**Background**

Small electronics workshops solder the through-hole parts of mixed boards by hand, because a full wave would flood the surface-mounted parts beside them. They need a desktop selective wave soldering machine: it fluxes chosen joints and solders them from below with a small wave, in one loading. One operator loads boards by hand. The maker is a small sheet-metal and machining shop. It can pay for a few simple extrusion dies, but not for moulds or casting tools.

**Goals**

- Take boards from 60 mm wide up to 280 x 240 mm, weighing up to 2 kg with their fixture. Two opposite edges are free for holding.
- Reach every joint between the held edges with both flux and solder.
- Leave 100 mm for components above the board. Leads are trimmed to 2 mm below it.
- Wet a spot no more than 10 mm across.
- Travel at 100 mm/s across and 50 mm/s vertically.
- Melt a cold charge of at least 5 kg of lead-free solder within 30 minutes and hold it at up to 300 °C.

**Constraints**

- 200 machines a year.
- The feet stand on a bench top 800 mm wide and 700 mm deep. All parts, in all positions, stay within 1,000 mm wide, 1,100 mm deep and 750 mm high.
- No more than 65 kg without solder, so that two people can place it.
- One 230 V socket, 2,000 W in all. Nitrogen and compressed air arrive in 6 mm tube.
- An emergency stop cuts heat and motion. The board must not drop when power fails, and a failed temperature control must not overheat the bath.
- Heaters must be replaceable without emptying the solder.

## Design

**Move the board or move the bath**

Either the bath travels under a fixed board, or the board travels over a fixed bath. A moving bath carries 5.5 kg of liquid. At 1 m/s² its surface tilts by a tenth, which is 9 mm at the ends of a 176 mm pot, and the leads leave me about 2.5 mm to work in. It would also drag mains heater leads about. So the bath and the flux jet stand still and the board moves, level, on three axes.

The board could hang from an arm that slides out of a rear column. Its overhang would then grow with the whole front-to-back travel. A gantry on two posts keeps the overhang constant, so I take the gantry. It carries a cross axis, that carries a vertical column, and the column carries the board holder.

The flux jet stands 96 mm to the right of the nozzle. A 280 mm board therefore needs 376 mm of cross travel to reach both; I give it 421 mm. The arms are 275 mm long. With 330 mm of Y travel their tips reach the nozzle, and at the front the board stands wholly ahead of it for loading.

**Three axes**

For Y, a screw on the centre line would take room that the electrics need behind the pot. A drive on one side would rack posts that stand 644 mm apart. I use a 15 mm belt on each side, joined by one 8 mm cross shaft, with a 3 to 1 belt from a closed-loop stepper. Half of its 1.2 N m gives 0.6 x 3 / 0.00955 = 188 N; I rate it at 170 N. The gantry, column, holder and board weigh about 22 kg, so 1 m/s² takes 22 N, and I allow 40 N for seals and guides. At 100 mm/s the motor turns at 300 rpm.

X and Z share one linear module: an extruded channel with a cover, one 15 mm rail with two blocks, and a 12 mm ball screw in a pair of angular contact bearings. Its two bodies use 624 + 272 mm a machine, or 179 m a year, which suits an extrusion die. An extrusion isn't straight enough to guide a rail, so the rail's seat and shoulder are milled. The cover, the saddle and the slotted beam have the other three dies.

- X has a 10 mm lead. Half of 1.9 N m gives about 500 N after losses. The column, holder and board weigh 10.6 kg and need 11 N plus drag, so this motor has far more than it needs.
- Z has a 4 mm lead and gives 700 N against 58 N of holder and board. At 50 mm/s it turns at 750 rpm. The load would run the screw back with 58 x 0.004 / 2π = 0.037 N m, so a spring-applied brake of 0.32 N m sits on its lower end.

One rail is enough for the load. Even with all 5.9 kg of holder and board 250 mm ahead of the Z rail, the moment is 14.5 N m. Over blocks 62 mm apart that is 234 N each, against a rating of 11.4 kN. On X the overhang twists the rail instead. 104 N taken 290 mm ahead is 30 N m; over the rail's 15 mm width and two blocks that is 1,000 N each. This twist adds to the holder's droop.

**Two and a half millimetres over the nozzle**

Two milled arms hold the board by its edges and reach forward from the beam, so nothing stands above it. The right arm is fixed. The left one slides and is clamped with two knobs; long coated bars in the beam's slots keep it from cocking. The gap between the arms runs from 48 to 326 mm.

The board rests on stainless lips 3 mm wide, milled down to 0.8 mm so that they can pass over the nozzle. It is soldered 2.5 mm above the tip, which clears the 2 mm leads of a flat board. The stroke ends at 2.3 mm, where the ledges still clear the tip by 1.5 mm. A stop bolt guards that end, and a shim under the nozzle sets the height.

The nozzle is tinned mild steel, 8 mm outside and 5 mm in the bore. Solder wets it and falls evenly all round, so the board needs no tilt. Hot nitrogen leaves through a shroud round it. The solder slowly dissolves the nozzle, so it unscrews through the shroud's mouth.

**Tin, heat and flux**

Hot lead-free solder attacks steel, so everything that stands in the bath is titanium grade 2. The pot is a bent trough with two welded walls, 176 x 110 x 56 mm inside. Its bends have a 5 mm inside radius, the least that this sheet takes. Its bottom is ground flat after welding, and four springs press it with 4 x 80 = 320 N on a nickel-plated steel heater plate. That plate grows 188 mm x 12e-6 x 380 K = 0.9 mm, so one ceramic foot is fixed and three slide in slots.

The pump motor won't fit above its shaft: only 23 mm is free between the pump plate and the doubler under the deck. It hangs beside the pot and drives through a belt on 120 mm centres. The shaft's bearings sit above the lid in a fan's draught, and no seal touches solder. With the deck off and their leads and gas tube undone, the lid, pump and motor lift out together after four screws.

Three 400 W cartridges slide out rearward with the pot in place, once the deck and the wiring guard are off. A stainless wall separates the flux jet from the pot and the electrics. The flux tank stands outside on a rear shelf.

**Sheet, plate and bought parts**

The hood is one sheet bent five times, with welded ends. Sheet parts are laser-cut: painted steel for the cabinet's shell, stainless for the deck and the shields, zinc-plated steel for most brackets, aluminium for the floor and the electrics. The base frame is one 20 mm aluminium plate with both rail seats milled in one set-up, so the two rails agree in height. Posts and carriages are milled from 6061. Motors, rails, screws, belts, valves, instruments and the ceramic parts are bought.

**Leads, hoses and the stop circuit**

A 21 mm conduit loops from the deck to a box on the left post. A 16 mm one lies in a tray behind the X module and follows the column. Nothing on the gantry exceeds 48 V.

The emergency stop, the red button and two independent temperature limiters lie in series with the coils of two contactors. One limiter has its probe in the heater plate, the other in the solder. The contactors' own contacts lie in series too, so either one cuts heat and motion. When they drop, heaters and motors lose power, the brake closes and the flux tank vents.

**Order of building**

The frame takes the floor and shields first, then the pot with its pump, the flux jet, the wired electrical plate and the Y drive with its posts. The hood is lowered over the posts, and console and deck follow. The X and Z modules are built on the bench and screwed on last.

**Against the brief**

- Board size: met, 48 to 326 mm wide on 275 mm arms. Payload: met for drives and guides. The droop at the arms' tips must be measured, because the gap is so small.
- Reach: met in travel for both stations. The lips cover 3 mm at each held edge, and they touch the wave when a joint lies within about 7 mm of it. Soldering there is to be tested.
- Room above the board: met; nothing overhangs it. Lead clearance: 2.3 mm at the bottom stop on paper, so 2 mm leads clear by 0.3 mm; to be tested with a loaded board, since droop takes from it. So does the board's own sag: bare 1.6 mm FR4 bends by about 0.3 mm over 280 mm, and components add to that. Wide boards need a stiffening fixture or a greater soldering height in their middle; which of them has to be worked out.
- Spot size: to be tested. The tip is 8 mm, but solder also runs down its outside.
- Speeds: met by the drive calculation, at 100 and 50 mm/s.
- Melting time: to be tested. About 0.7 MJ for solder and 0.26 MJ for the heater plate, at 1,200 W, takes 13 minutes before losses and the titanium parts.
- Bath at 300 °C: to be tested. The first limiter trips at 400 °C in the heater plate.
- Bench: met, 713 x 621 mm over the feet on 800 x 700 mm.
- Space: met without the guard asked for below, 862 mm wide, 998 mm deep and 638 mm high, where 1,000, 1,100 and 750 mm are allowed. The arms reach 104 mm past the front when loading, and the beam reaches 99 mm past the right side at the end of X.
- Mass: met on paper, again without that guard. I budgeted 50 kg; the groups add up to 36.8 + 11.4 + 4.7 + 3.9 = 56.8 kg, against 65 kg. To be weighed.
- Power: met by calculation. Cartridges of 500 W would bring the machine to about 2,000 W with losses and leave no margin for the heaters' tolerance, so they have 400 W each: 1,200 + 200 W of heat and 250 W of supplies make 1,650 W. Heaters 10% over add 140 W, losses and instruments about 50 W: 1,840 W.
- Gas connections: met, with push-in ports for 6 mm tube.
- Stop and power failure: met by the contactors and the brake while the brake and at least one contactor work. A welded contact would defeat the stop if there were only one contactor, so there are two in series. Two needs are still missed. The reset must refuse if either has stuck, or a first weld goes unnoticed until the second. These contactors have only make contacts, so how both are checked before a reset has to be worked out. And only the first contactor bridges the reset: if it sticks, heat and the motors' power can return without a reset, as soon as the mushroom is pulled out or a limiter has cooled. The bridge must run through the fourth contacts of both, in series.
- Overheating: not met until a trip point has been found by test. The first limiter acts on the plate's temperature, so after a control failure the bath could pass 300 °C before it trips. That is why the second, with its own probe in the solder, also breaks the coils' circuit; it is this one's trip point that is to be found.
- Heater replacement: missed as drawn. The solder stays in the pot, but the wiring guard must first come out from under the hood's ribs and the gantry's cross member. It is one sheet 458 mm wide, and the widest opening between the ribs is 218 mm. It must be split into parts that pass, and the exchange then tested.
- Volume and tooling: not shown. Four extrusion dies are needed, two of them hollow; their price and the shop's hours for 200 machines a year have to be worked out. The pot's vacuum-formed liner must be a stock size or be cut from board, as a mould can't be paid for.

The tightest spot is the bottom of Z: only 0.2 mm of stroke lies below the soldering height. The nozzle shim must be set with the machine hot. I have left out board preheating and fume extraction, so heavy boards will solder more slowly and the workshop must provide its own extraction. Nothing keeps hands from the hot nozzle or from axes that push with up to 1,400 N before they stall. A clear guard must enclose the work but not the emergency stop, over which the arms reach when loading. It needs an outlet for that extraction and a door that stops all motion when opened; whether it keeps within the permitted space and the 65 - 56.8 = 8.2 kg that are left has to be worked out.

**Before hands come near the solder**

The guard, the check of the contactors before a reset and the bridge through both of them aren't in the model that follows. All three hold up its release, and so does the test of the second limiter's trip point.

design.py (build123d, millimetres) builds the pieces and their assembly, and ends with product, the parts list, where each made piece names the folder of its shop programs. Its other words: bodies: what moves as one, the first standing still; joins: how the copies of a body hold; joints: a tree, each at 0 in the pose drawn; holds_by: the pair that keeps a setting, or hand, or load; stops: copies that meet at the end of a range; couples: gears, screws, belts and cables; cables: drawn only; order: each copy with the way it comes from, and how far; show: about six seconds of the product at work; bends: pressed aside as the other moves; carries: the load of its use; yearly: how many are made in a year; spec: the ratings, loads, sizes and flows of such a product; drives: what moves each axis; tools: tool points with their payload; unit: two parts of one bought reducer or screw; tolerances: datums, sizes and fits that matter, by piece. Part 1 of 6:

FILE: design.py
"""Desktop selective wave soldering machine: a three-axis gantry carries a circuit board over a fixed flux jet and solder wave."""
import math

from build123d import *


UP, DOWN, LEFT, RIGHT, FRONT, BACK = (0, 0, 1), (0, 0, -1), (-1, 0, 0), (1, 0, 0), (0, -1, 0), (0, 1, 0)
BOTH = (-1, 1)
CUT = Mode.SUBTRACT

# Metric screws: coarse pitch, clearance hole, key, smaller key as for button heads (ISO 7380), cap head (ISO 4762), clinch nut (hole, body, height)
PITCH = {3: 0.5, 4: 0.7, 5: 0.8, 6: 1.0, 10: 1.5}
CLEAR = {3: 3.4, 4: 4.5, 5: 5.5, 6: 6.6, 10: 11}
KEY = {3: 2.5, 4: 3, 5: 4, 6: 5}
SMALL_KEY = {3: 2, 4: 2.5, 5: 3, 6: 4}
CAP_HEAD = {3: 5.5, 4: 7, 5: 8.5, 6: 10}
CLINCH = {3: (4.2, 6.3, 1.5), 4: (5.4, 7.9, 2)}
SINK = 2.24  # countersunk head over thread diameter, ISO 10642
COUNTERBORE, COUNTERBORE_DEPTH = {3: 6.5, 4: 8, 5: 9.5}, 4.4
DOWEL_D, DOWEL_L, DOWEL_TIGHT, DOWEL_SLIP = 4, 12, 3.98, 4.03
LEAD_IN, PRESS = 0.5, 0.02

# Cabinet
WIDTH, DEPTH = 760, 770  # the depth follows from the Y travel
SHEET, SIDE_T, FLOOR_T, DECK_T = 1.5, 1.0, 2.0, 1.0
FLOOR_Z, LIP_Z, TOP_Z = 73.5, 124, 221  # upper faces of the floor, the lip and the hood
DECK_Z = TOP_Z + DECK_T
SLOPE = 30
SLOPE_RUN = (TOP_Z - LIP_Z) / math.tan(math.radians(SLOPE))
FLANGE, FLANGE_HOLE = 18, 11
HOOD_NUTS = [(x, FLANGE_HOLE) for x in range(-300, 301, 100)] + [(x, DEPTH - FLANGE_HOLE) for x in range(-300, 301, 200)]
SIDE_NUT_X, SIDE_NUT_YS = WIDTH / 2 - FLANGE_HOLE, (120, 385, 650)
FEET = [(x, y) for x in (-335, 335) for y in (40, 618)]
FOOT_D, FOOT_PAD, FOOT_RIM, FOOT_CONE, FOOT_TOP = 43, 6, 21, 30, 94
SEAM_XS = (-104, 150)
HATCH, RIB_W, RIB_END = (-260, 302, 186, DEPTH - 35), 36, 316  # a rib lies under each seam; the left one ends behind the pot
FAN_AT, FAN_SIDE, FAN_T, FAN_PITCH = (160, 150), 80, 25, 71.5  # x and z on the rear wall
INLET_AT, INLET_CUT, INLET_PITCH = (-110, 180), (27.5, 47.5), 40  # IEC 60320 C14 module
GAS_INLETS = [(-345, 185), (-345, 150), (-345, 115)]  # nitrogen in, air in, air out to the flux tank
FLUX_WAY, DRAIN_WAY, DUMP_LEAD_WAY = (364, 130), (364, 170), (-60, 110)  # grommets in the rear wall
USB_AT, SOCKET_HOLE = (40, 105), 16.2  # y and z on the left side
EARTH_AT = (-60, 190)
VENT_W, VENT_PITCH = 4, 9
FLOOR_VENTS = [(-135, 540), (130, 540), (-160, 110), (175, 250)]  # under the electrics, the pump's fan and the flux bay

# Deck: two slotted strips and three panels, each with the x of its screws
DECK_Y, DECK_SEAM = (170, DEPTH - 3), 0.8
SEAM_SCREW = 8
DECK_PANELS = {"left": (-287, SEAM_XS[0], (-272, SEAM_XS[0] - SEAM_SCREW)), "centre": (*SEAM_XS, (SEAM_XS[0] + SEAM_SCREW, SEAM_XS[1] - SEAM_SCREW)),
               "right": (SEAM_XS[1], 329, (SEAM_XS[1] + SEAM_SCREW, 314))}
DECK_STRIPS = {"left": (-379.5, -287, (-365,)), "right": (329, 379.5, (362,))}
PANEL_SCREW_YS, STRIP_SCREW_YS = (323, DEPTH - 18), (270, DEPTH - 18)
SLOT_W, SLOT_Y = 28, (293, DEPTH - 47)
SEAL_LAP, SEAL_T = 6, 1
NOZZLE_AT, NOZZLE_OPENING = (0, 224), (96, 56)
SPRAYER_AT, SPRAYER_D, SPRAYER_HOLE = (96, NOZZLE_AT[1]), 34, 37
ELBOW_AT, ELBOW_THREAD, ELBOW_R, ELBOW_RUN = (-350, 240), 25, 16, 70  # it points straight back, outside the sweep of the widest holder

# Console: x, and the distance up the slope
CONSOLE = Plane((0, 0, LIP_Z), x_dir=RIGHT, z_dir=(0, -math.sin(math.radians(SLOPE)), math.cos(math.radians(SLOPE))))
PANEL = CONSOLE.offset(SHEET)
PLATE_W, PLATE_S = 550, (16, 170)
PLATE_SCREWS = [(x, s) for x in (-253, 0, 253) for s in (23, 163)]
PLATE_SMALL_SCREW, PIN_HOLES, PIN_HOLE_D = (260, 153), [(s * 282, 95) for s in BOTH], 2.5
CONSOLE_OPENINGS = [(-236, -20, 30, 156), (14, 238, 38, 162)]
SCREEN_AT, SCREEN, SCREEN_CUT, SCREEN_GLASS, SCREEN_DEPTH = (-128, 92), (204, 116), (192, 106), (160, 78), 32
BUTTON_XS, BUTTON_S, INSTRUMENT_S, BUTTON_HOLE = (46, 127, 208), 66, 130, 22.3
LIMITER_AT, BATH_LIMITER_AT, CONTROLLER_AT, STOP_AT = [(x, INSTRUMENT_S) for x in (41, 94, 147, BUTTON_XS[-1])]
INSTRUMENT, INSTRUMENT_CUT, INSTRUMENT_BODY, INSTRUMENT_DEPTH = 48, 45, 44.4, 84  # IEC 61554, 48 x 48
CONSOLE_EARTH_AT, FLOOR_EARTH_AT = (168, 98), (205, 135)
VALVES, PEDAL_AT, STRAP_AT = [(-324, 131), (-324, 70)], (324, 63), (324, 122)

# Profile rail 15 and its blocks
RAIL_W, RAIL_H, RAIL_PITCH, RAIL_SEAT = 15, 15, 60, 9.7
BLOCK_W, BLOCK_L, BLOCK_H, BLOCK_HOLES, BLOCK_PITCH = 34, 61.4, 28, 26, 62
BLOCK_SCREWS = [(a * BLOCK_PITCH / 2 + b * BLOCK_HOLES / 2, c * BLOCK_HOLES / 2) for a in BOTH for b in BOTH for c in BOTH]
BUFFER_D, BUFFER_L = 10, 14

# NEMA 23 motor face, and the shafts that it drives
MOTOR_SIDE, MOTOR_PITCH, MOTOR_PILOT, MOTOR_FLANGE, MOTOR_SHAFT = 56.4, 47.14, 38.1, 5, 21
MOTOR_L, PUMP_MOTOR_L = 76, 41
MOTOR_BORE = 38.2
MOTOR_HOLES = [(a * MOTOR_PITCH / 2, b * MOTOR_PITCH / 2) for a in BOTH for b in BOTH]
SHAFT_D, SHAFT_FLAT, SHAFT_PLAY = 8, 3.5, 0.02
COUPLING_D, COUPLING_L, COUPLING_AT = 25, 26, 9
B608, B7000 = (8, 22, 7), (10, 26, 8)  # bore, outside, width

# Gantry; the offsets count from its middle
GANTRY_X, GANTRY_Y, Y_TRAVEL = 21, 343, 330  # from the loading place until the arms' tips stand over the nozzle
POST_OFFSET, POST_W, POST_D, POST_TOP, POST_EDGE_R = 322, 20, 90, 392, 3
POST_WINDOW_W, POST_WINDOW_Z = 60, (152, 190)  # under the deck
LAP_H, LAP_T, LAP_W, TONGUE_W = 40, 10, 78, 70
LAP_SCREWS = [(y, z) for y in (-25, 25) for z in (POST_TOP - 30, POST_TOP - 10)]
POST_SCREW_YS = (-32, 0, 32)
CROSS_Y, CROSS_Z, CROSS_W, CROSS_H, CROSS_SCREW = GANTRY_Y + 2, 206, 28, 15, 9
RAIL_OFFSET, Y_RAIL_L = 288, Y_TRAVEL + 130
Y_RAIL_Y = GANTRY_Y + Y_TRAVEL / 2
FRAME_T, FRAME_BAR, FRAME_SKIM, FRAME_REAR = 20, 24, 1.5, DEPTH - 20
FRAME_Z = FLOOR_Z + FRAME_T
FRAME_TIES = (168, 340, 704)  # before the pot, behind it, under the Y drive
HEATER_WAY_W, HEATER_WAY_DEPTH = 20, 6  # notches in the middle tie, through which the cartridges are drawn
TIE_SCREWS = [(x, y) for x in (-135, 35, 200) for y in FRAME_TIES]
CLIP_AT, CLIP_D, CLIP_H, CLIP_LEG, CLIP_SCREW = (GANTRY_X - RAIL_OFFSET, ELBOW_AT[1]), 16, 10.3, 1.8, 16  # the gantry cables' strain relief
FRAME_TOOLING = [(GANTRY_X + s * RAIL_OFFSET, 205) for s in BOTH] + [(GANTRY_X + s * 256, y) for s in BOTH for y in FRAME_TIES]  # it is bolted down by these for milling
Y_CARRIAGE_Z, Y_CARRIAGE_T, Y_CARRIAGE_L = FRAME_Z - FRAME_SKIM + BLOCK_H, 10, 104
POST_Z = Y_CARRIAGE_Z + Y_CARRIAGE_T
BELT_OFFSET, Y_SHAFT_Y, Y_BELT_C, TEETH = 250, 722, 438, 20
HTD3 = dict(pitch=3, width=15, back=0.8, land=0.38, tooth=1.15, face=16.5, flange=25, rim=1.2, hub=7.5)
REDUCTION = {**HTD3, "width": 9, "face": 10.5}
WHEEL_TEETH, WHEEL_FACE, WHEEL_HUB_D, WHEEL_HUB_L, REDUCTION_C = 60, 13, 24, 10, 43.76  # 3 to 1, on a belt 216 long
PULLEY_GAP, BELT_TAKE_UP = 5, 3  # from a motor's face to its pulley; the length of its slots
GT2 = dict(pitch=2, width=6, back=0.38, land=0.25, tooth=0.75, face=7, flange=16, rim=0.8, hub=7.4)
IDLER_Y = Y_SHAFT_Y - Y_BELT_C
Y_SHAFT_Z = round(POST_Z + HTD3["back"] + TEETH * HTD3["pitch"] / (2 * math.pi), 2)
Y_SHAFT_H = Y_SHAFT_Z - FRAME_Z
CLAMP_L, CLAMP_W, CLAMP_T = 36, 34, 6
CLAMP_SCREWS = [(a * 12, b * 13) for a in BOTH for b in BOTH]
CROSS_SHAFT_L, CROSS_SHAFT_FLAT_L = 522, 12
CROSS_SHAFT_FLATS = (-237, -(WHEEL_FACE + WHEEL_HUB_L) / 2, 237)  # for the pulleys' set screws
PEDESTAL_OFFSET, PEDESTAL_T, PEDESTAL_W, PEDESTAL_FOOT, PEDESTAL_SCREW = 218, 12, 30, 10, 21
PEDESTALS = [(-1, 19), (-1, PEDESTAL_OFFSET), (1, PEDESTAL_OFFSET)]  # side and offset: one stands beside each pulley
BRACKET_T, BRACKET_R, BRACKET_FOOT, BRACKET_SCREW = 4, 4, 34, 24
IDLER_W = 22
STOP_W, STOP_FOOT, STOP_SCREWS, STOP_BUFFER_H, STOP_SENSOR_H = 24, 38, (22, 31), 31.5, 52
STOP_GAP = Y_CARRIAGE_L / 2 + 1 + BUFFER_L
STOP_YS = (GANTRY_Y - STOP_GAP, GANTRY_Y + Y_TRAVEL + STOP_GAP)

# Linear modules. Their own frame: x along the screw from the motor's face, y across, z up from the back
MODULE_W, MODULE_H, COVER_FLAT, COVER_SHOULDER, COVER_SKIRT, COVER_T = 92, 88, 42, 76, 44.5, 2
BODY_H, BODY_FLOOR, BODY_CHANNEL, BODY_WALL, BODY_BOSS = 33, 7, 38, 3, 11
BODY_PORTS = [(s * 39.5, z) for s in BOTH for z in (7, 27)]
BODY_DOWELS = [(s * 20.5, 4) for s in BOTH]  # they set both end plates to the rail
RAIL_PAD, RAIL_SHOULDER = (-11, 9), 1.5  # an extruded pad, from which the rail's seat and its shoulder are milled
COVER_PORTS = [(s * 40.5, 71.5) for s in BOTH]
END_PORTS = [(BODY_PORTS, 5), (COVER_PORTS, 3)]
SCREW_H, SCREW_D, X_LEAD, Z_LEAD = 59, 12, 10, 4
SCREW_START, SCREW_THREAD, BEARING_AT, BEARING_BLOCK_END = 23, 35, 43, 62
SCREW_SHOULDER = BEARING_AT + 2 * B7000[2]
BEARING_NIP, BEARING_BLOCK_TOP = 0.6, 78  # the narrowest pair of 7000s to ISO 492 still stands proud of its block
BEARING_BLOCK_SCREWS = [(52.5, s * 11) for s in BOTH]
BEARING_BLOCK_DOWELS, DRIFT_HOLE = [(47.5, 0), (57.5, 0)], 18
RETAINER_T = 3
RETAINER_SCREWS = [(a * 13.5, SCREW_H + b * 13.5) for a in BOTH for b in BOTH]
SENSOR_AT, SENSOR_NOSE = (-30, 41), 32
NEAR_BUFFER, FAR_BUFFER = (0, 41), (26, 41)
LONG_BUFFER_L = 15  # the lower Z stop keeps the ledges off the nozzle, even with its cap squeezed
MODULE_LEAD_HOLE, LEAD_HOLE = (24, 0), 12
CARRIAGE_Z, CARRIAGE_T, CARRIAGE_L, CARRIAGE_W = BODY_FLOOR + BLOCK_H, 8, 98, 116
CARRIAGE_TOP = CARRIAGE_Z + CARRIAGE_T
WING_L, WING_Y = 76, 52.5
WING_SCREWS = [(a * 28, b * WING_Y) for a in BOTH for b in BOTH]
WING_DOWELS = [(0, s * WING_Y) for s in BOTH]
NUT_D, NUT_L, NUT_FLANGE_D, NUT_FLANGE_T, NUT_FLATS, NUT_PCD = 24, 40, 40, 10, 30, 32  # ball nut for a 12 mm screw
NUT_HOLES = [(a * NUT_PCD / 2 * math.sqrt(0.5), b * NUT_PCD / 2 * math.sqrt(0.5)) for a in BOTH for b in BOTH]
NUT_BLOCK_L, NUT_BLOCK_W, NUT_BLOCK_TOP = 26, 48, 77
NUT_BLOCK_SCREWS = [(a * 7, b * 19) for a in BOTH for b in BOTH]
SADDLE_TOP, SADDLE_WEB, SADDLE_LEG = 98, 8, 10.5
X_SADDLE_SCREWS = [(a * 28.5, b * 32) for a in BOTH for b in BOTH]
BRAKE_D, BRAKE_L, BRAKE_BORE, BRAKE_FLAT = 39, 13, 10, 4.5
BRAKE_HOLES = [(16 * math.cos(math.radians(a)), 16 * math.sin(math.radians(a))) for a in (90, 210, 330)]

X_Z, X_PLATE_T, X_BODY_L = 445, 14, 2 * POST_OFFSET - POST_W
X_FACE, X_BACK = GANTRY_X - X_BODY_L / 2 - X_PLATE_T, GANTRY_Y + POST_D / 2
X_END = X_PLATE_T + X_BODY_L
X_TAPER, X_PLATE_GRIP, X_MOTOR_POCKET = 60, 8, 57.4
COLUMN_X, X_RANGE = 212, (-365, 56)  # the right arm reaches the nozzle, and the left arm at its widest the flux jet
X_STOP_SPACER = 25  # the left stop keeps the widest holder off the deck elbow
Z_FACE, Z_TOP_T, Z_BODY_L, Z_BOTTOM_T = 562, 8, 272, 9  # the plates butt on the cover and show their edges
Z_BACK, Z_END = X_BACK - SADDLE_TOP, Z_TOP_T + Z_BODY_L
HOLDER_Z, Z_RANGE, Z_SADDLE_L = 436, (-90, 0), 100
X_MODULE = Plane((X_FACE, X_BACK, X_Z), x_dir=RIGHT, z_dir=FRONT).location
Z_MODULE = Plane((COLUMN_X, Z_BACK, Z_FACE), x_dir=DOWN, z_dir=FRONT).location

# Junction box and conduits
BOX_SIDE, BOX_DEEP, BOX_LID, BOX_T, BOX_Z, BOX_SPACER = 84, 46, 16, 1, 360, 10
BOX_X = GANTRY_X - POST_OFFSET - POST_W / 2 - BOX_SPACER
BOX_STUDS = [(-28, -24), (0, 24)]  # y and z from the box's middle
BOX_GLAND_Z, BOX_GLAND_AT, GLAND_THREAD = 22, 22, 20
BOX_GROMMET_Z, GROMMET_HOLE, BOX_EARTH_AT = -20, 13, (22, -26)
BOX_LID_T, BOX_LID_WALL = 6, 2
BOX_PILLAR_L = BOX_DEEP + BOX_LID - BOX_T - BOX_LID_T
BOX_BLOCK_SCREWS = [(-4, s * 14) for s in BOTH]
CONDUIT_D, Y_CONDUIT_D, CONDUIT_RIB = 16, 21, 4  # bores 12.5 and 17
LOOP_Y, LOOP_Z, LOOP_R, LOOP_RUN, LOOP_TURN = 412, 507, 50, 30, 70
TRAY_L, TRAY_W, TRAY_Z, TRAY_SCREW_Z = 620, 42, 396, X_Z - 29
TRAY_SCREW_XS = (-240, 0, 240)
LOOP_SCREW_HS = (62, 84)

# Board holder
BEAM_L, BEAM_H, BEAM_T, BEAM_Z, BEAM_SLOTS, BEAM_PITCH = 414, 114, 15, 432, 6, 19
SLOT_MOUTH, SLOT_LIP, SLOT_ROOM, SLOT_DEEP, BEAM_SKIN, SLOT_CHAMFER = 6, 1.8, 11, 6.6, 2, 0.8  # slot 6, for M5 nuts
BEAM_FACE = Z_BACK - SADDLE_TOP - BEAM_T
OUTER_SLOT, OUTER_WEB = (BEAM_SLOTS - 1) * BEAM_PITCH / 2, 2 * BEAM_PITCH
BEAM_SCREWS = [(a * 32, b * OUTER_WEB) for a in BOTH for b in BOTH]
Z_SADDLE_SCREWS = [(HOLDER_Z - BEAM_Z - z, x) for x, z in BEAM_SCREWS]
CAP_T, TRIM_T = 4, 2
BEAM_UNDER_SCREW = (-140, 10.8)
ROOT_T, ROOT_H = 6, 112
LEFT_ARM_X, RIGHT_ARM_X = 214, 370
SLIDER_SPAN, KNOB_X, GLIDER_X = (-40, 6), -26, -9  # from the left arm
SLOT_NUT_L, GLIDER_L = 10, 95
GLIDER_FROM = KNOB_X + SLOT_NUT_L / 2
FIXED_SPAN, FIXED_SCREW_X = (-8, 42), 23  # from the right arm
ARM_L, ARM_H, ARM_T, ARM_Z, ARM_TOP, ARM_TIP = 275, 152, 8, 335, 36, 50
ARM_SCREW_ZS = (-36, 0, 36)  # from the beam's middle
WINDOW, WINDOW_FIRST, WINDOW_PITCH, WINDOW_ROWS, WINDOW_R, WINDOW_RIM = (42, 20), (74, 36), (54, 26.5), 4, 4, 8
LEDGE_T, LEDGE_LIP, LEDGE_LIP_T, LEDGE_SCREWS = 2.5, 3, 0.8, (20, 98, 177, 255)
WORK_Z, WAVE_GAP = ARM_Z - LEDGE_T + LEDGE_LIP_T, 2.5  # the board's underside, and how far it runs above the nozzle
BOARD_STOP_T, BOARD_STOP_H, BOARD_STOP_SCREWS = 2, 24, (7, 18)
WIDTH_RANGE = (COLUMN_X - BEAM_L / 2 + SLOT_NUT_L / 2 - LEFT_ARM_X - KNOB_X, RIGHT_ARM_X + FIXED_SCREW_X - SLOT_NUT_L / 2 - LEFT_ARM_X - GLIDER_FROM - GLIDER_L)

# Solder pot: 1.1 litres to the brim, filled with 5.5 kg
POT_AT, POT_L, POT_W, POT_H, POT_T, POT_FLANGE = (-50, 251), 176, 110, 58, 2, 22
POT_R = 2.5 * POT_T  # the least inside radius for grade 2 sheet to ASTM B265
POT_SPAN, POT_REAR = POT_L + 2 * POT_T + 2 * POT_FLANGE, POT_W / 2 + POT_T
POT_SKIM, FOIL_T = 0.3, 0.5  # the welded pot's bottom is ground flat, and lies on graphite foil
POT_SCREWS = [(a * 104, b * 45) for a in BOTH for b in BOTH]
LID_DATUM, LID_GUIDE, LID_FIT = POT_SCREWS[2], POT_SCREWS[0], 0.1  # a close hole beside the nozzle and a slot in line with it place the lid
POT_PILLAR_D, POT_PILLAR_L, POT_PILLAR_HOLE, POT_WASHER_D, POT_WASHER_T = 8, 70, 10, 15, 1
POT_FEET, POT_FOOT_D, POT_FOOT_H = [(a * 85, b * 40) for a in BOTH for b in BOTH], 16, 20
FIXED_FOOT, FOOT_SLIDE, FOOT_SHOULDER_D, FOOT_SHOULDER_L = POT_FEET[2], 3, 5, 4  # the hot plate grows 0.9 away from the foot beside the nozzle
JACKET, JACKET_T, LAGGING = (248, 138, 88), 1, 10
FOOT_WASHER_L = FOOT_SHOULDER_L - FLOOR_T - JACKET_T
HEATER_PLATE_T, HEATER_WEB, HEATER_RIB_W, HEATER_EAR_W = 18, 10, 20, 22
HEATER_TOP = FLOOR_Z + JACKET_T + POT_FOOT_H + HEATER_WEB
HEATER_Z = HEATER_TOP - HEATER_PLATE_T
HEATER_XS, HEATER_D, HEATER_L, HEATER_TAB, HEATER_TAB_T = (-60, 0, 60), 12.5, 100, (13, 4), 1.5
PLATE_PROBE_X, POT_EARTH_X, LUG_REACH, LUG_BARREL = 34, -29, 7.5, 11
LEAD_Z, WEB_Z = HEATER_Z + HEATER_PLATE_T / 2, HEATER_TOP - HEATER_WEB / 2
POT_Z = HEATER_TOP + FOIL_T
LID_Z, LID_T, LID_W = POT_Z + POT_H, 4, 124
LID_TOP = LID_Z + LID_T
POT_SPRING_L = HEATER_TOP + POT_PILLAR_L - LID_TOP

# Solder pump; x and y count from the nozzle
PUMP_X, PUMP_BELT_C = -95, 120
BATH_PROBES = [(32, s * 20) for s in BOTH]  # the controller's and the second limiter's
FILLER_AT, FILLER, FILLER_COVER, FILLER_COVER_T, FILLER_SPIGOT = (-36, 61), (60, 36), (70, 43), 2, 3
WELL, WELL_T, WELL_Z, HATCH_LEDGE, FINGER_HOLE = (80, 50), 1.5, LID_TOP + LAGGING + 1, 3.5, 20
DOUBLER_T, DOUBLER_W = 3, 40
WELL_L = TOP_Z - DOUBLER_T - WELL_Z
SHAFT_RING_D, SHAFT_RING_T = 20, 2.5
PUMP_FAN_AT, PUMP_FAN_SIDE, PUMP_FAN_T, PUMP_FAN_PITCH = (-135, 179), 60, 15, 50  # x and z on the front tie
HOUSING_X, HOUSING_W, HOUSING_H, HOUSING_FLOOR, HOUSING_Z = (-124, 20), 48, 16, 3, POT_Z + POT_T + 5
VOLUTE_D, DUCT_W, INTAKE_D = 42, 16, 18
PUMP_COVER_T, BAFFLE_D, BAFFLE_T = 3, 24, 1
COVER_Z = HOUSING_Z + HOUSING_H
LEGS, LEG_D, LEG_L = [(x, s * 18) for x in (-116, -36) for s in BOTH], 10, LID_Z - COVER_Z - PUMP_COVER_T
IMPELLER_D, IMPELLER_Z, VANES, VANE_H, VANE_T, VANE_EYE = 38, HOUSING_Z + HOUSING_FLOOR + 1, 6, 8, 2, 14
IMPELLER_DISC, IMPELLER_HUB, IMPELLER_H, IMPELLER_SEAT, IMPELLER_PIN, IMPELLER_PIN_D = 3, 14, 26, 13, 21, 2
PILLARS, PILLAR_L = [(PUMP_X + a * 37, b * 24) for a in BOTH for b in BOTH], 25
PUMP_PLATE_Z, PUMP_PLATE_T, PUMP_PLATE_X, PUMP_PLATE_W = LID_TOP + PILLAR_L, 3, (-248, -48), 64
CARTRIDGE_D, CARTRIDGE_L, CARTRIDGE_LIP, CARTRIDGE_HOLE = 38, 21, 2, 18
CARTRIDGE_SCREWS = [(15 * math.cos(math.radians(a)), 15 * math.sin(math.radians(a))) for a in (0, 120, 240)]
PUMP_SHAFT_Z, PUMP_PULLEY_Z, PUMP_SHAFT_TOP = IMPELLER_Z + IMPELLER_H - IMPELLER_SEAT + 2, PUMP_PLATE_Z + PULLEY_GAP, PUMP_PLATE_Z + MOTOR_SHAFT
PUMP_BEARING_Z = PUMP_PLATE_Z - CARTRIDGE_L + CARTRIDGE_LIP
PUMP_COLLAR_D, PUMP_COLLAR_L, PUMP_FLAT_L = 11, 3, 16
RISER_D, RISER_SPIGOT, RISER_BORE, RISER_TOP, NOZZLE_THREAD, RISER_THREAD_L = 20, 17.9, 14, 215, 10, 12
NOZZLE_TIP_Z, NOZZLE_D, NOZZLE_TIP_D, NOZZLE_BORE, NOZZLE_COLLAR, NOZZLE_STUB, NOZZLE_FLATS = 241, 14, 8, 5, 6, 10, 12
NOZZLE_SHIM = 1  # chosen from 0 to 3, so that the hot tip stands 1.5 under the ledges at the bottom of Z
SHROUD_D, SHROUD_TOP_D, SHROUD_TOP_Z, SHROUD_BORE, SHROUD_MOUTH, SHROUD_FLANGE = 44, 37, 239, 32, 26, (62, 3)
SHROUD_SCREWS = [(26.5 * math.cos(math.radians(a)), 26.5 * math.sin(math.radians(a))) for a in (60, 180, 300)]

# Flux and gas
SPRAYER_SEAT_Z, SPRAYER_RIM_Z, SPRAYER_TIP_Z, SPRAYER_THREAD = 205, 228, 232, 12
SPRAYER_BOSS_D, GUTTER_D, GUTTER_DEPTH, DRAIN_R, DRAIN_D, DRAIN_H = 18, 29, 5, 11, 3.2, 7
SPRAYER_STAND_Y, SPRAYER_STAND_T = 30, 2
SPRAYER_SCREWS = [(s * 8, 48) for s in BOTH]
PARTITION_X, PARTITION_Y, PARTITION_T = (77, 170), 184, 1
SHELF_X, SHELF_D, SHELF_Z, SHELF_T, SHELF_BACK, SHELF_LIP = (205, 378), 124, 76, 2, 36, 14  # outside, on the rear wall
SHELF_SCREWS = [(x, 100) for x in (218, 292, 366)]
TANK_AT, TANK_D, TANK_H = (262, DEPTH + 62), 104, 124
TANK_SCREWS = [(s * 35, 0) for s in BOTH]
BOTTLE_AT, BOTTLE_D, BOTTLE_L, BOTTLE_CAP = (348, DEPTH + 90), 40, 55, 14
NITROGEN_REGULATOR_AT, REGULATOR_AT, DUMP_VALVE_AT = (-250, 150), (-180, 100), (0, 100)  # x and z, outside the rear wall
SOLENOID_AT = (-60, 125)
GAS_SCREWS = [(s * 11, 0) for s in BOTH]
GAS_HEATER_Z, GAS_HEATER_TURN, GAS_HEATER_D, GAS_HEATER_L, GAS_HEATER_INLET = 196, 60, 19, 54, 45

# Electrics
PLATE_X, PLATE_Y, PLATE_T = (-208, 250), (425, 680), 1.5  # the lane before it is free for drawing the cartridges
PLATE_LIFT, STANDOFF_HOLE = 8, 7.1
UNDER_FLOOR = FLOOR_Z - FLOOR_T
UNDER_PLATE = UNDER_FLOOR + PLATE_LIFT
PLATE_Z = UNDER_PLATE + PLATE_T
PLATE_FIXINGS = [(x, y) for x in (-201, -5, 243) for y in (432, 673)]
GUARD_PILLAR_L, GUARD_T, GUARD_RIM, GUARD_X, GUARD_Y = 100, 0.8, 10, PLATE_X, (334, PLATE_Y[1])
GUARD_Z = PLATE_Z + GUARD_PILLAR_L
SHIELD_X, SHIELD_Y, SHIELD_TOP, SHIELD_T = (-178, PARTITION_X[0] - 1), FRAME_TIES[1] - FRAME_BAR / 2, 168, 1.2
TIE_Z, FAN_BRACKET_Y = FLOOR_Z + FRAME_T / 2, FRAME_TIES[0] - FRAME_BAR / 2
SHIELD_FIXINGS, PARTITION_FIXINGS = [(-160, TIE_Z), (60, TIE_Z)], [(125, TIE_Z), (160, TIE_Z)]
FAN_BRACKET_FIXINGS = [(PUMP_FAN_AT[0] + s * 20, TIE_Z) for s in BOTH]
DRIVERS, DRIVER_SIZE, DRIVER_PITCH = [(x, 603) for x in (-175, -130, -85, -40)], (34, 118, 76), 110
SUPPLY_THREAD_L = {3: 3, 4: 4}  # a screw that goes deeper can touch live parts
MOTOR_SUPPLY_AT, MOTOR_SUPPLY = (128, 615), (215, 115, 30)
MOTOR_SUPPLY_HOLES = [(a * 75, b * 25) for a in BOTH for b in BOTH]
LOGIC_SUPPLY_AT, LOGIC_SUPPLY = (0, 495), (99, 82, 30)
LOGIC_SUPPLY_HOLES = [(a * 37, b * 31) for a in BOTH for b in BOTH]
RELAY_AT, RELAY_PITCH = (205, 500), 78
CONTACTOR_AT, SECOND_CONTACTOR_AT, CONTACTOR_PITCH = (125, 500), (76, 505), 70  # in series, so that one welded contact can't defeat the stop
TERMINALS_AT, TERMINALS_PITCH = (150, 439), 136
BOARD_AT, BOARD, BOARD_T, BOARD_LIFT = (-135, 490), (120, 90), 1.6, 10
BOARD_HOLES = [(a * 55, b * 40) for a in BOTH for b in BOTH]
BOARD_PLUGS = {"X driver": (-42, 39), "Z driver": (-27, 39), "pump driver": (-12, 39), "Y driver": (3, 39), "fan": (16, 39), "supply": (41, 38),
               "gantry": (-54, 16), "Y sensor": (-54, -2), "screen": (-54, -18), "nitrogen valve": (-42, -39), "jet valve": (-28, -39),
               "start": (0, -39), "pedal": (12, -39), "molten": (24, -39), "stop circuit": (38, -39), "contactor": (54, -18)}
PLATE_EARTH_AT = (45, 439)


# ---------------------------------------------------------------- features

def spot(point, out=UP):
    """The place at a point whose z axis looks out of the work."""
    return Plane(point, z_dir=out).location


def on_z(z, points):
    return [(x, y, z) for x, y in points]


def on_x(x, points):
    return [(x, y, z) for y, z in points]


def on_y(y, points):
    return [(x, y, z) for x, z in points]


def around(centre, points):
    return [(centre[0] + a, centre[1] + b) for a, b in points]


def block(x0, x1, y0, y1, z0, z1, mode=Mode.ADD):
    with Locations(((x0 + x1) / 2, (y0 + y1) / 2, (z0 + z1) / 2)):
        Box(abs(x1 - x0), abs(y1 - y0), abs(z1 - z0), mode=mode)


def slab(length, width, z0, z1, mode=Mode.ADD):
    block(-length / 2, length / 2, -width / 2, width / 2, z0, z1, mode)


def patch(x0, x1, y0, y1, radius=0, mode=Mode.ADD):
    with Locations(((x0 + x1) / 2, (y0 + y1) / 2)):
        if radius:
            RectangleRounded(abs(x1 - x0), abs(y1 - y0), radius, mode=mode)
        else:
            Rectangle(abs(x1 - x0), abs(y1 - y0), mode=mode)


def discs(points, d, mode=CUT):
    with Locations(*points):
        Circle(d / 2, mode=mode)


def rod(d, z0, z1, mode=Mode.ADD):
    with Locations((0, 0, (z0 + z1) / 2)):
        Cylinder(d / 2, abs(z1 - z0), mode=mode)


def hexagon(flats, z0, z1, mode=Mode.ADD):
    with BuildSketch(Plane.XY.offset(z0)) as outline:
        RegularPolygon(flats / 2, 6, major_radius=False)
    extrude(outline.sketch, z1 - z0, mode=mode)


def turned(profile, mode=Mode.ADD):
    """Revolves (diameter, z) corners about z."""
    with BuildSketch(Plane.XZ) as half:
        Polygon(*[(d / 2, z) for d, z in profile], align=None)
    revolve(half.sketch, Axis.Z, mode=mode)


def studs(points, out, d, length):
    with Locations(*[spot(p, out) for p in points]):
        rod(d, 0, length)


def drilled(points, out, d, depth):
    with Locations(*[spot(p, out) for p in points]):
        rod(d, -depth, 0, CUT)


def coned(points, out, wide, narrow):
    with Locations(*[spot(p, out) for p in points]):
        Cone(narrow / 2, wide / 2, (wide - narrow) / 2, align=(Align.CENTER, Align.CENTER, Align.MAX), mode=CUT)


def tapped(points, out, m, depth):
    """Blind threads; the core hole goes three pitches deeper."""
    drilled(points, out, m, depth)
    drilled(points, out, m - PITCH[m], depth + 3 * PITCH[m])


def countersunk(points, out, m, depth):
    drilled(points, out, CLEAR[m], depth)
    coned(points, out, SINK * m, CLEAR[m])


def counterbored(points, out, depth):
    drilled(points, out, CLEAR[4], depth)
    drilled(points, out, COUNTERBORE[4], COUNTERBORE_DEPTH)


def seat(point, out, d, depth):
    """An H7 bore with its lead-in."""
    drilled([point], out, d, depth)
    coned([point], out, d + 2 * LEAD_IN, d)


def folded(plane, corners, t, r):
    """The section of a bent sheet, which lies to the left of its corners, with r inside each bend."""
    line = [Vector(*c) for c in corners]
    ways = [(b - a).normalized() for a, b in zip(line, line[1:])]
    lefts = [Vector(-w.Y, w.X) for w in ways]
    other = [p + (a + b) * (t / (1 + a.dot(b))) for p, a, b in zip(line, lefts[:1] + lefts, lefts + lefts[-1:])]
    with BuildSketch(plane) as section:
        Polygon(*[(p.X, p.Y) for p in line + other[::-1]], align=None)
        for k in range(1, len(line) - 1):
            inner, outer = (other[k], line[k]) if ways[k - 1].cross(ways[k]).Z > 0 else (line[k], other[k])
            fillet(section.vertices().sort_by_distance(inner)[0], r)
            fillet(section.vertices().sort_by_distance(outer)[0], r + t)
    return section.sketch


def pan(length, width, height, t):
    """A sheet with four sides folded up; two of them close the corners above their reliefs."""
    for plane, span, run in ((Plane.XZ, length, width), (Plane.YZ, width, length)):
        extrude(folded(plane, [(-span / 2, height), (-span / 2, 0), (span / 2, 0), (span / 2, height)], t, t), run / 2 - 2.5 * t, both=True)
    for s in BOTH:
        block(s * length / 2, s * (length / 2 - t), -width / 2, width / 2, 4 * t, height)
        block(t + 0.4 - length / 2, length / 2 - t - 0.4, s * width / 2, s * (width / 2 - t), 4 * t, height)


def mirrored(half):
    """A whole outline from its right half."""
    return half + [(-a, b) for a, b in reversed(half)]


def rail_holes(length):
    count = int((length - 12) // RAIL_PITCH) + 1
    return [(k - (count - 1) / 2) * RAIL_PITCH for k in range(count)]


def belt_radius(belt, teeth=TEETH):
    return teeth * belt["pitch"] / (2 * math.pi)


def belt_middle(belt):
    return belt["hub"] + belt["rim"] + belt["face"] / 2


def motor_slots(at, turn=0, mode=CUT):
    """A NEMA 23 face that can be slid to tighten its belt."""
    with Locations(at):
        SlotCenterToCenter(BELT_TAKE_UP, MOTOR_PILOT + 0.3, turn, mode=mode)
    with Locations(*around(at, MOTOR_HOLES)):
        SlotCenterToCenter(BELT_TAKE_UP, CLEAR[4], turn, mode=mode)


def foot_slots(centre):
    """A round hole for the pot's fixed foot, and for the others slots that point at it."""
    discs(around(centre, [FIXED_FOOT]), FOOT_SHOULDER_D + 0.2, Mode.ADD)
    for x, y in POT_FEET:
        if (x, y) != FIXED_FOOT:
            with Locations(*around(centre, [(x, y)])):
                SlotCenterToCenter(FOOT_SLIDE, FOOT_SHOULDER_D + (0.2 if y == FIXED_FOOT[1] else 1), math.degrees(math.atan2(y - FIXED_FOOT[1], x - FIXED_FOOT[0])))


def service_ways(depth):
    """Openings in the pot's rear for cartridges, probe and earth screw, and for their keys."""
    with BuildSketch(Plane.XZ.offset(-JACKET[1] / 2)) as ways:
        with Locations(*[(x + HEATER_TAB[0] / 2, LEAD_Z + HEATER_TAB[1] / 2 - FLOOR_Z) for x in HEATER_XS]):
            SlotCenterToCenter(math.hypot(*HEATER_TAB), HEATER_D + 4.5, HEATER_TAB_TURN)
        with Locations((POT_EARTH_X + LUG_REACH / 2, WEB_Z - FLOOR_Z)):
            SlotCenterToCenter(LUG_REACH, 12)
        discs([(PLATE_PROBE_X, WEB_Z - FLOOR_Z)], 16, Mode.ADD)
    extrude(ways.sketch, depth, mode=CUT)


def module_rail(end):
    """Middle and length of the rail in a module whose body ends there."""
    return (BEARING_BLOCK_END + end) / 2, end - BEARING_BLOCK_END - 2


POST_XS = [GANTRY_X + s * POST_OFFSET for s in BOTH]
RAIL_XS = [GANTRY_X + s * RAIL_OFFSET for s in BOTH]
Y_RAIL_SCREWS = [(x, Y_RAIL_Y + y) for x in RAIL_XS for y in rail_holes(Y_RAIL_L)]
Y_MOTOR_X, Y_MOTOR_H = GANTRY_X + PULLEY_GAP + belt_middle(REDUCTION), Y_SHAFT_H + REDUCTION_C
HEATER_TAB_TURN = math.degrees(math.atan2(HEATER_TAB[1], HEATER_TAB[0]))
WELL_AT, WELL_BORE = around(NOZZLE_AT, [FILLER_AT])[0], [side - 2 * WELL_T for side in WELL]
HATCH_OPENING = [side + 2 * HATCH_LEDGE for side in WELL_BORE]
# Angle brackets on the base frame: the upright's outer face lies on x = 0 and the foot points to +x
MOTOR_BRACKET = Pos(Y_MOTOR_X, Y_SHAFT_Y, FRAME_Z) * Rot(0, 0, 180)
IDLER_BRACKETS = [Pos(GANTRY_X + s * (BELT_OFFSET - IDLER_W / 2), IDLER_Y, FRAME_Z) * Rot(0, 0, 90 + s * 90) for s in BOTH]
STOP_BRACKETS = [Pos(x, y + s * BRACKET_T, FRAME_Z) * Rot(0, 0, -s * 90) for x in POST_XS for s, y in zip(BOTH, STOP_YS)]
MOTOR_FOOT, IDLER_FOOT = [(BRACKET_SCREW, s * 21) for s in BOTH], [(BRACKET_SCREW, s * 10) for s in BOTH]
STOP_FOOT_HOLES = [(x, 0) for x in STOP_SCREWS]
PEDESTAL_SCREWS = [(GANTRY_X + s * (offset + PEDESTAL_T / 2), Y_SHAFT_Y + k * PEDESTAL_SCREW) for s, offset in PEDESTALS for k in BOTH]
FLOOR_SCREWS = HOOD_NUTS + [(s * SIDE_NUT_X, y) for s in BOTH for y in SIDE_NUT_YS]
PANEL_SCREWS = [(x, y) for *_, xs in DECK_PANELS.values() for x in xs for y in PANEL_SCREW_YS]
STRIP_SCREWS = [(x, y) for *_, xs in DECK_STRIPS.values() for x in xs for y in STRIP_SCREW_YS]
FAN_HOLES, PUMP_FAN_HOLES = [[(a * pitch / 2, b * pitch / 2) for a in BOTH for b in BOTH] for pitch in (FAN_PITCH, PUMP_FAN_PITCH)]
INLET_HOLES = [(s * INLET_PITCH / 2, 0) for s in BOTH]
UNIT_SCREWS = [(x, y + s * pitch / 2) for (x, y), pitch in [*[(d, DRIVER_PITCH) for d in DRIVERS], (RELAY_AT, RELAY_PITCH), (CONTACTOR_AT, CONTACTOR_PITCH), (SECOND_CONTACTOR_AT, CONTACTOR_PITCH)] for s in BOTH]
UNIT_SCREWS += around(TERMINALS_AT, [(s * TERMINALS_PITCH / 2, 0) for s in BOTH])
FLUID_SCREWS = around(SOLENOID_AT, GAS_SCREWS) + around(SPRAYER_AT, SPRAYER_SCREWS)
REAR_UNITS = {"Nitrogen regulator": NITROGEN_REGULATOR_AT, "Air regulator": REGULATOR_AT, "Air dump valve": DUMP_VALVE_AT}
REAR_UNIT_SCREWS = [hole for at in REAR_UNITS.values() for hole in around(at, GAS_SCREWS)]


def footing(brackets, holes):
    """Where the screws of those brackets enter the base frame."""
    return [tuple((place * Pos(x, y)).position)[:2] for place in brackets for x, y in holes]


# ---------------------------------------------------------------- cabinet

HOOD_LINE = [(DEPTH - FLANGE, FLOOR_Z), (DEPTH, FLOOR_Z), (DEPTH, TOP_Z), (SLOPE_RUN, TOP_Z), (0, LIP_Z), (0, FLOOR_Z), (FLANGE, FLOOR_Z)]


def make_hood():
    """Lip, slope, top rim and rear wall in one sheet."""
    with BuildPart() as hood:
        extrude(folded(Plane.YZ, HOOD_LINE, SHEET, SHEET), WIDTH / 2, both=True)
        with BuildSketch(Plane.XY.offset(TOP_Z)) as top:
            patch(*HATCH)
            for x, front in zip(SEAM_XS, (RIB_END, 0)):
                patch(x - RIB_W / 2, x + RIB_W / 2, front, DEPTH, mode=CUT)
            fillet(top.vertices(), 5)
            for x in POST_XS:
                patch(x - SLOT_W / 2, x + SLOT_W / 2, *SLOT_Y, 2)
            discs(PANEL_SCREWS + STRIP_SCREWS, CLINCH[4][0], Mode.ADD)
            discs([ELBOW_AT], ELBOW_THREAD + 0.5, Mode.ADD)
        extrude(amount=-SHEET, mode=CUT)
        with BuildSketch(CONSOLE):
            for opening in CONSOLE_OPENINGS:
                patch(*opening, 4)
            discs(PLATE_SCREWS, CLINCH[4][0], Mode.ADD)
            discs([PLATE_SMALL_SCREW], CLINCH[3][0], Mode.ADD)
            discs(PIN_HOLES, PIN_HOLE_D, Mode.ADD)
            discs([*VALVES, PEDAL_AT], SOCKET_HOLE, Mode.ADD)
            discs([STRAP_AT], 8.2, Mode.ADD)
        extrude(amount=-SHEET, mode=CUT)
        with BuildSketch(Plane.XZ.offset(-DEPTH)):  # fan grille, mains and gas inlets
            for k in range(-3, 4):
                with Locations((FAN_AT[0], FAN_AT[1] + k * VENT_PITCH)):
                    SlotOverall(2 * round(math.sqrt(37**2 - (k * VENT_PITCH) ** 2)), VENT_W + 1)
            discs(around(FAN_AT, FAN_HOLES) + REAR_UNIT_SCREWS, CLEAR[4], Mode.ADD)
            discs(SHELF_SCREWS, CLINCH[4][0], Mode.ADD)
            discs([FLUX_WAY, DRAIN_WAY, DUMP_LEAD_WAY], GROMMET_HOLE, Mode.ADD)
            with Locations(INLET_AT):
                RectangleRounded(*INLET_CUT, 1)
            discs(around(INLET_AT, INLET_HOLES), CLINCH[3][0], Mode.ADD)
            discs(GAS_INLETS, SOCKET_HOLE, Mode.ADD)
            discs([EARTH_AT], 4, Mode.ADD)
        extrude(amount=SHEET, mode=CUT)
        drilled(on_z(FLOOR_Z, HOOD_NUTS), DOWN, CLINCH[4][0], SHEET)
    return hood.part


def side_panel(side):
    """It fills the hood's end and is welded to it from outside; its flange takes the floor."""
    outer, bend_top = side * WIDTH / 2, FLOOR_Z + 4 * SHEET
    inner_line = [(DEPTH - SHEET, FLOOR_Z + SHEET), (DEPTH - SHEET, TOP_Z - SHEET), (SLOPE_RUN + SHEET * math.tan(math.radians(SLOPE / 2)), TOP_Z - SHEET),
                  (SHEET, LIP_Z - SHEET * math.tan(math.radians(45 - SLOPE / 2))), (SHEET, FLOOR_Z + SHEET)]
    with BuildPart() as panel:
        with BuildSketch(Plane.YZ.offset(outer)) as wall:
            Polygon(*inner_line, align=None)
            fillet(wall.vertices(), SHEET)
            patch(FLANGE, DEPTH - FLANGE, FLOOR_Z, bend_top, mode=CUT)
        extrude(amount=-side * SIDE_T)
        flange = [(outer - side * FLANGE, FLOOR_Z), (outer, FLOOR_Z), (outer, bend_top)][::side]
        extrude(folded(Plane.XZ.offset(-DEPTH / 2), flange, SIDE_T, SIDE_T), DEPTH / 2 - FLANGE - 2, both=True)
        drilled([(side * SIDE_NUT_X, y, FLOOR_Z) for y in SIDE_NUT_YS], DOWN, CLINCH[4][0], SIDE_T)
        if side < 0:
            drilled(on_x(outer, [USB_AT]), LEFT, SOCKET_HOLE, SIDE_T)
    return panel.part


def make_left_side_panel():
    return side_panel(-1)


def make_right_side_panel():
    return side_panel(1)


def make_floor():
    with BuildPart() as floor:
        with BuildSketch():
            patch(1 - WIDTH / 2, WIDTH / 2 - 1, 1, DEPTH - 1, 3)
            discs(FLOOR_SCREWS, 5.5)
            discs(TIE_SCREWS + FLUID_SCREWS, CLEAR[4])
            discs(PLATE_FIXINGS, STANDOFF_HOLE)
            discs([FLOOR_EARTH_AT], 4)
            discs(around(MOTOR_SUPPLY_AT, MOTOR_SUPPLY_HOLES) + around(LOGIC_SUPPLY_AT, LOGIC_SUPPLY_HOLES), 9)  # the way to the supplies' screws
            discs(FEET, CLEAR[10])
            with Locations(*FLOOR_VENTS), GridLocations(VENT_PITCH, 1, 12, 1):
                SlotOverall(70, VENT_W, rotation=90, mode=CUT)
        extrude(amount=-FLOOR_T)
        with BuildSketch():
            foot_slots(POT_AT)
        extrude(amount=-FLOOR_T, mode=CUT)
    return floor.part


def make_console_plate():
    with BuildPart() as plate:
        with BuildSketch():
            patch(-PLATE_W / 2, PLATE_W / 2, *PLATE_S, 6)
            discs(PLATE_SCREWS, CLEAR[4])
            discs([PLATE_SMALL_SCREW], CLEAR[3])
            discs([*[(x, BUTTON_S) for x in BUTTON_XS], STOP_AT], BUTTON_HOLE)  # IEC 60947-5-1, 22 mm
            with Locations(SCREEN_AT):
                Rectangle(*SCREEN_CUT, mode=CUT)
            with Locations(LIMITER_AT, BATH_LIMITER_AT, CONTROLLER_AT):
                Rectangle(INSTRUMENT_CUT, INSTRUMENT_CUT, mode=CUT)
        extrude(amount=SHEET)
    return plate.part

def deck_sheet(x0, x1, screw_xs, screw_ys):
    """The part of the deck between two seams."""
    with BuildPart() as sheet:
        with BuildSketch():
            patch(x0 + DECK_SEAM / 2, x1 - DECK_SEAM / 2, *DECK_Y, 1)
            discs([(x, y) for x in screw_xs for y in screw_ys], CLEAR[4])
            for x in POST_XS:
                patch(x - SLOT_W / 2, x + SLOT_W / 2, *SLOT_Y, mode=CUT)
            discs([ELBOW_AT], ELBOW_THREAD + 0.5)
            discs([SPRAYER_AT], SPRAYER_HOLE)
            with Locations(WELL_AT):
                RectangleRounded(*HATCH_OPENING, 4, mode=CUT)
            with Locations(NOZZLE_AT):
                SlotOverall(*NOZZLE_OPENING, mode=CUT)
        extrude(amount=DECK_T)
    return sheet.part


def make_left_deck_panel():
    return deck_sheet(*DECK_PANELS["left"], PANEL_SCREW_YS)


def make_centre_deck_panel():
    return deck_sheet(*DECK_PANELS["centre"], PANEL_SCREW_YS)


def make_right_deck_panel():
    return deck_sheet(*DECK_PANELS["right"], PANEL_SCREW_YS)


def make_left_deck_strip():
    return deck_sheet(*DECK_STRIPS["left"], STRIP_SCREW_YS)


def make_right_deck_strip():
    return deck_sheet(*DECK_STRIPS["right"], STRIP_SCREW_YS)


def make_deck_doubler():
    """Spot welded under the centre panel: it bridges the pump, and carries the left panel's edge and the hatch"""
    with BuildPart() as doubler:
        with BuildSketch() as outline:
            patch(SEAM_XS[0] - DOUBLER_W / 4, SEAM_XS[0] + 3 * DOUBLER_W / 4, HATCH[2] + 1, RIB_END - 1)
            patch(SEAM_XS[0] + RIB_W / 2 + 1, WELL_AT[0] + WELL[0] / 2 + 14, NOZZLE_AT[1] + NOZZLE_OPENING[1] / 2, WELL_AT[1] + WELL[1] / 2 + 14)
            with Locations(WELL_AT):
                Rectangle(*WELL_BORE, mode=CUT)
            fillet(outline.vertices(), WELL_T)
        extrude(amount=-DOUBLER_T)
    return doubler.part


def make_filler_well():
    """It leads from the hatch to the filler, and keeps hands, tools and dross out of the cabinet"""
    with BuildPart() as well:
        with BuildSketch():
            RectangleRounded(*WELL, 2 * WELL_T)
            RectangleRounded(*WELL_BORE, WELL_T, mode=CUT)
        extrude(amount=WELL_L)
    return well.part


def make_deck_hatch():
    """It lies flush in the deck, with a finger hole behind the shroud"""
    with BuildPart() as hatch:
        with BuildSketch():
            RectangleRounded(*[side - DECK_SEAM for side in HATCH_OPENING], 4)
            discs([((WELL_BORE[0] - FINGER_HOLE) / 2 - 2, 0)], FINGER_HOLE)
        extrude(amount=DECK_T)
    return hatch.part


def make_slot_seal():
    """Two rubber lips under a deck slot, which the post parts as it travels; they are cut away where it parks."""
    with BuildPart() as seal:
        with BuildSketch():
            patch(-SLOT_W / 2 - SEAL_LAP, SLOT_W / 2 + SEAL_LAP, SLOT_Y[0] - SEAL_LAP, SLOT_Y[1] + SEAL_LAP, 2)
            patch(-POST_W / 2 - 1, POST_W / 2 + 1, SLOT_Y[0], X_BACK + 3, mode=CUT)
            patch(-0.5, 0.5, *SLOT_Y, mode=CUT)
            patch(-SLOT_W / 2, SLOT_W / 2, SLOT_Y[1] - 1, SLOT_Y[1], mode=CUT)
        extrude(amount=-SEAL_T)
    return seal.part


# ---------------------------------------------------------------- Y axis but for the posts

def make_base_frame():
    """One plate that stands on the feet and carries both rails, the Y drive and, on its ties, the floor under the pot."""
    half = FRAME_BAR / 2
    with BuildPart() as frame:
        with BuildSketch() as outline:
            for s, x in zip(BOTH, RAIL_XS):
                patch(x - half, x + half, FEET[0][1] - half, FRAME_REAR)
                outside = GANTRY_X + s * (POST_OFFSET + STOP_W / 2)
                patch(x, outside, STOP_YS[0] - BRACKET_T, STOP_YS[0] + STOP_FOOT)
                patch(GANTRY_X + s * (PEDESTAL_OFFSET - 2), outside, FRAME_TIES[-1], FRAME_REAR)
                patch(x, GANTRY_X + s * (BELT_OFFSET - IDLER_W / 2 - BRACKET_FOOT), IDLER_Y - 20, IDLER_Y + 20)
            for x, y in FEET:
                patch(RAIL_XS[x > 0], x + math.copysign(half, x), y - half, y + half)
            for y in FRAME_TIES:
                patch(*RAIL_XS, y - half, y + half)
            patch(GANTRY_X - PEDESTALS[0][1] - PEDESTAL_T - 2, Y_MOTOR_X, FRAME_TIES[-1], FRAME_REAR)
            fillet(outline.vertices(), 3)
        extrude(amount=-FRAME_T)
        for x in RAIL_XS:  # rail seats, milled in one set-up; each rail is pushed against its left shoulder
            with BuildSketch():
                patch(x - RAIL_W / 2, x + RAIL_W / 2 + 2, Y_RAIL_Y - Y_RAIL_L / 2 - 8, Y_RAIL_Y + Y_RAIL_L / 2 + 8, 7.5)
            extrude(amount=-FRAME_SKIM, mode=CUT)
        with Locations(*[(POT_AT[0] + x, FRAME_TIES[1]) for x in HEATER_XS]):
            slab(HEATER_WAY_W, FRAME_BAR, -HEATER_WAY_DEPTH, 0, CUT)
        brackets = footing([MOTOR_BRACKET], MOTOR_FOOT) + footing(IDLER_BRACKETS, IDLER_FOOT) + footing(STOP_BRACKETS, STOP_FOOT_HOLES)
        tapped(on_z(-FRAME_SKIM, Y_RAIL_SCREWS) + on_z(0, brackets + PEDESTAL_SCREWS), UP, 4, 9)
        tapped([(CLIP_AT[0], CLIP_AT[1] + CLIP_SCREW, 0)], UP, 5, 10)
        tapped(on_z(-FRAME_T, TIE_SCREWS), DOWN, 4, 9)
        tapped([(x, SHIELD_Y, z - FRAME_Z) for x, z in SHIELD_FIXINGS + PARTITION_FIXINGS], FRONT, 4, 9)
        tapped([(x, FAN_BRACKET_Y, z - FRAME_Z) for x, z in FAN_BRACKET_FIXINGS], FRONT, 4, 9)
        drilled(on_z(0, FEET), UP, 10, FRAME_T)
        drilled(on_z(0, FRAME_TOOLING), UP, 8.5, FRAME_T)
    return frame.part


def make_y_carriage():
    """It lies on two blocks; +x points outward to the post, and a tab reaches in to the belt."""
    post, belt = POST_OFFSET - RAIL_OFFSET, BELT_OFFSET - RAIL_OFFSET
    with BuildPart() as carriage:
        with BuildSketch() as outline:
            patch(-BLOCK_W / 2 - 3, post + POST_W / 2, -Y_CARRIAGE_L / 2, Y_CARRIAGE_L / 2)
            patch(belt - CLAMP_W / 2 - 1, 0, -CLAMP_L / 2 - 2, CLAMP_L / 2 + 2)
            fillet(outline.vertices(), 5.5)
        extrude(amount=Y_CARRIAGE_T)
        counterbored([(x, y, Y_CARRIAGE_T) for y, x in BLOCK_SCREWS], UP, Y_CARRIAGE_T)
        drilled(on_z(0, around((belt, 0), CLAMP_SCREWS)), DOWN, 4, Y_CARRIAGE_T)
        countersunk([(post, y, 0) for y in POST_SCREW_YS], DOWN, 6, Y_CARRIAGE_T)
    return carriage.part


def post(side, edge_r):
    """A flat bar with a pocket at its top for the tongue of the X module's plate."""
    height, outer, out = POST_TOP - POST_Z, side * POST_W / 2, (side, 0, 0)
    with BuildPart() as bar:
        slab(POST_W, POST_D, 0, height)
        if edge_r:
            fillet(bar.edges().filter_by(Axis.Z), edge_r)
        with BuildSketch(Plane.YZ):
            patch(-POST_WINDOW_W / 2, POST_WINDOW_W / 2, *[z - POST_Z for z in POST_WINDOW_Z], 7.5)
        extrude(amount=POST_W, both=True, mode=CUT)
        with BuildSketch(Plane.YZ.offset(-outer)):
            patch(-LAP_W / 2, LAP_W / 2, height - LAP_H, height + LAP_H, 7.5)
        extrude(amount=side * LAP_T, mode=CUT)
        countersunk([(outer, y, z - POST_Z) for y, z in LAP_SCREWS], out, 5, LAP_T)
        countersunk([(outer, CROSS_Y - GANTRY_Y + s * CROSS_SCREW, CROSS_Z - POST_Z) for s in BOTH], out, 5, POST_W)
        drilled([(outer, CROSS_Y - GANTRY_Y, CROSS_Z - POST_Z)], out, DOWEL_SLIP, POST_W)
        tapped([(0, y, 0) for y in POST_SCREW_YS], DOWN, 6, 13)
        if side < 0:
            drilled([(outer, y, BOX_Z + z - POST_Z) for y, z in BOX_STUDS], out, 5, POST_W)
    return bar.part


def make_left_post(edge_r=POST_EDGE_R):
    return post(-1, edge_r)


def make_right_post(edge_r=POST_EDGE_R):
    return post(1, edge_r)


def make_cross_member():
    with BuildPart() as bar:
        Box(X_BODY_L, CROSS_W, CROSS_H)
        for s in BOTH:
            tapped([(s * X_BODY_L / 2, k * CROSS_SCREW, 0) for k in BOTH], (s, 0, 0), 5, 12)
            drilled([(s * X_BODY_L / 2, 0, 0)], (s, 0, 0), DOWEL_TIGHT, DOWEL_L / 2 + 2)
    return bar.part


def angle(foot, height, width):
    extrude(folded(Plane.XZ, [(0, height), (0, 0), (foot, 0)], BRACKET_T, BRACKET_R), width / 2, both=True)


def make_y_motor_bracket():
    """It holds the motor above the cross shaft, which passes through it."""
    with BuildPart() as bracket:
        angle(BRACKET_FOOT, Y_MOTOR_H + 32, 58)
        with BuildSketch(Plane.YZ):
            motor_slots((0, Y_MOTOR_H), 90, Mode.ADD)
            discs([(0, Y_SHAFT_H)], SHAFT_D + 4, Mode.ADD)
        extrude(amount=BRACKET_T, mode=CUT)
        drilled(on_z(0, MOTOR_FOOT), DOWN, CLEAR[4], BRACKET_T)
    return bracket.part


def make_idler_bracket():
    """Its slots let the belt be drawn tight."""
    with BuildPart() as bracket:
        angle(BRACKET_FOOT, Y_SHAFT_H + 12, 40)
        drilled([(0, 0, Y_SHAFT_H)], LEFT, CLEAR[5], BRACKET_T)
        with BuildSketch(), Locations(*IDLER_FOOT):
            SlotOverall(11, CLEAR[4], rotation=90)
        extrude(amount=BRACKET_T, mode=CUT)
    return bracket.part


def make_stop_bracket():
    with BuildPart() as bracket:
        angle(STOP_FOOT, STOP_SENSOR_H + 12, STOP_W)
        drilled([(0, 0, STOP_BUFFER_H)], LEFT, 4, BRACKET_T)
        drilled([(0, 0, STOP_SENSOR_H)], LEFT, 8.3, BRACKET_T)
        drilled(on_z(0, STOP_FOOT_HOLES), DOWN, CLEAR[4], BRACKET_T)
    return bracket.part
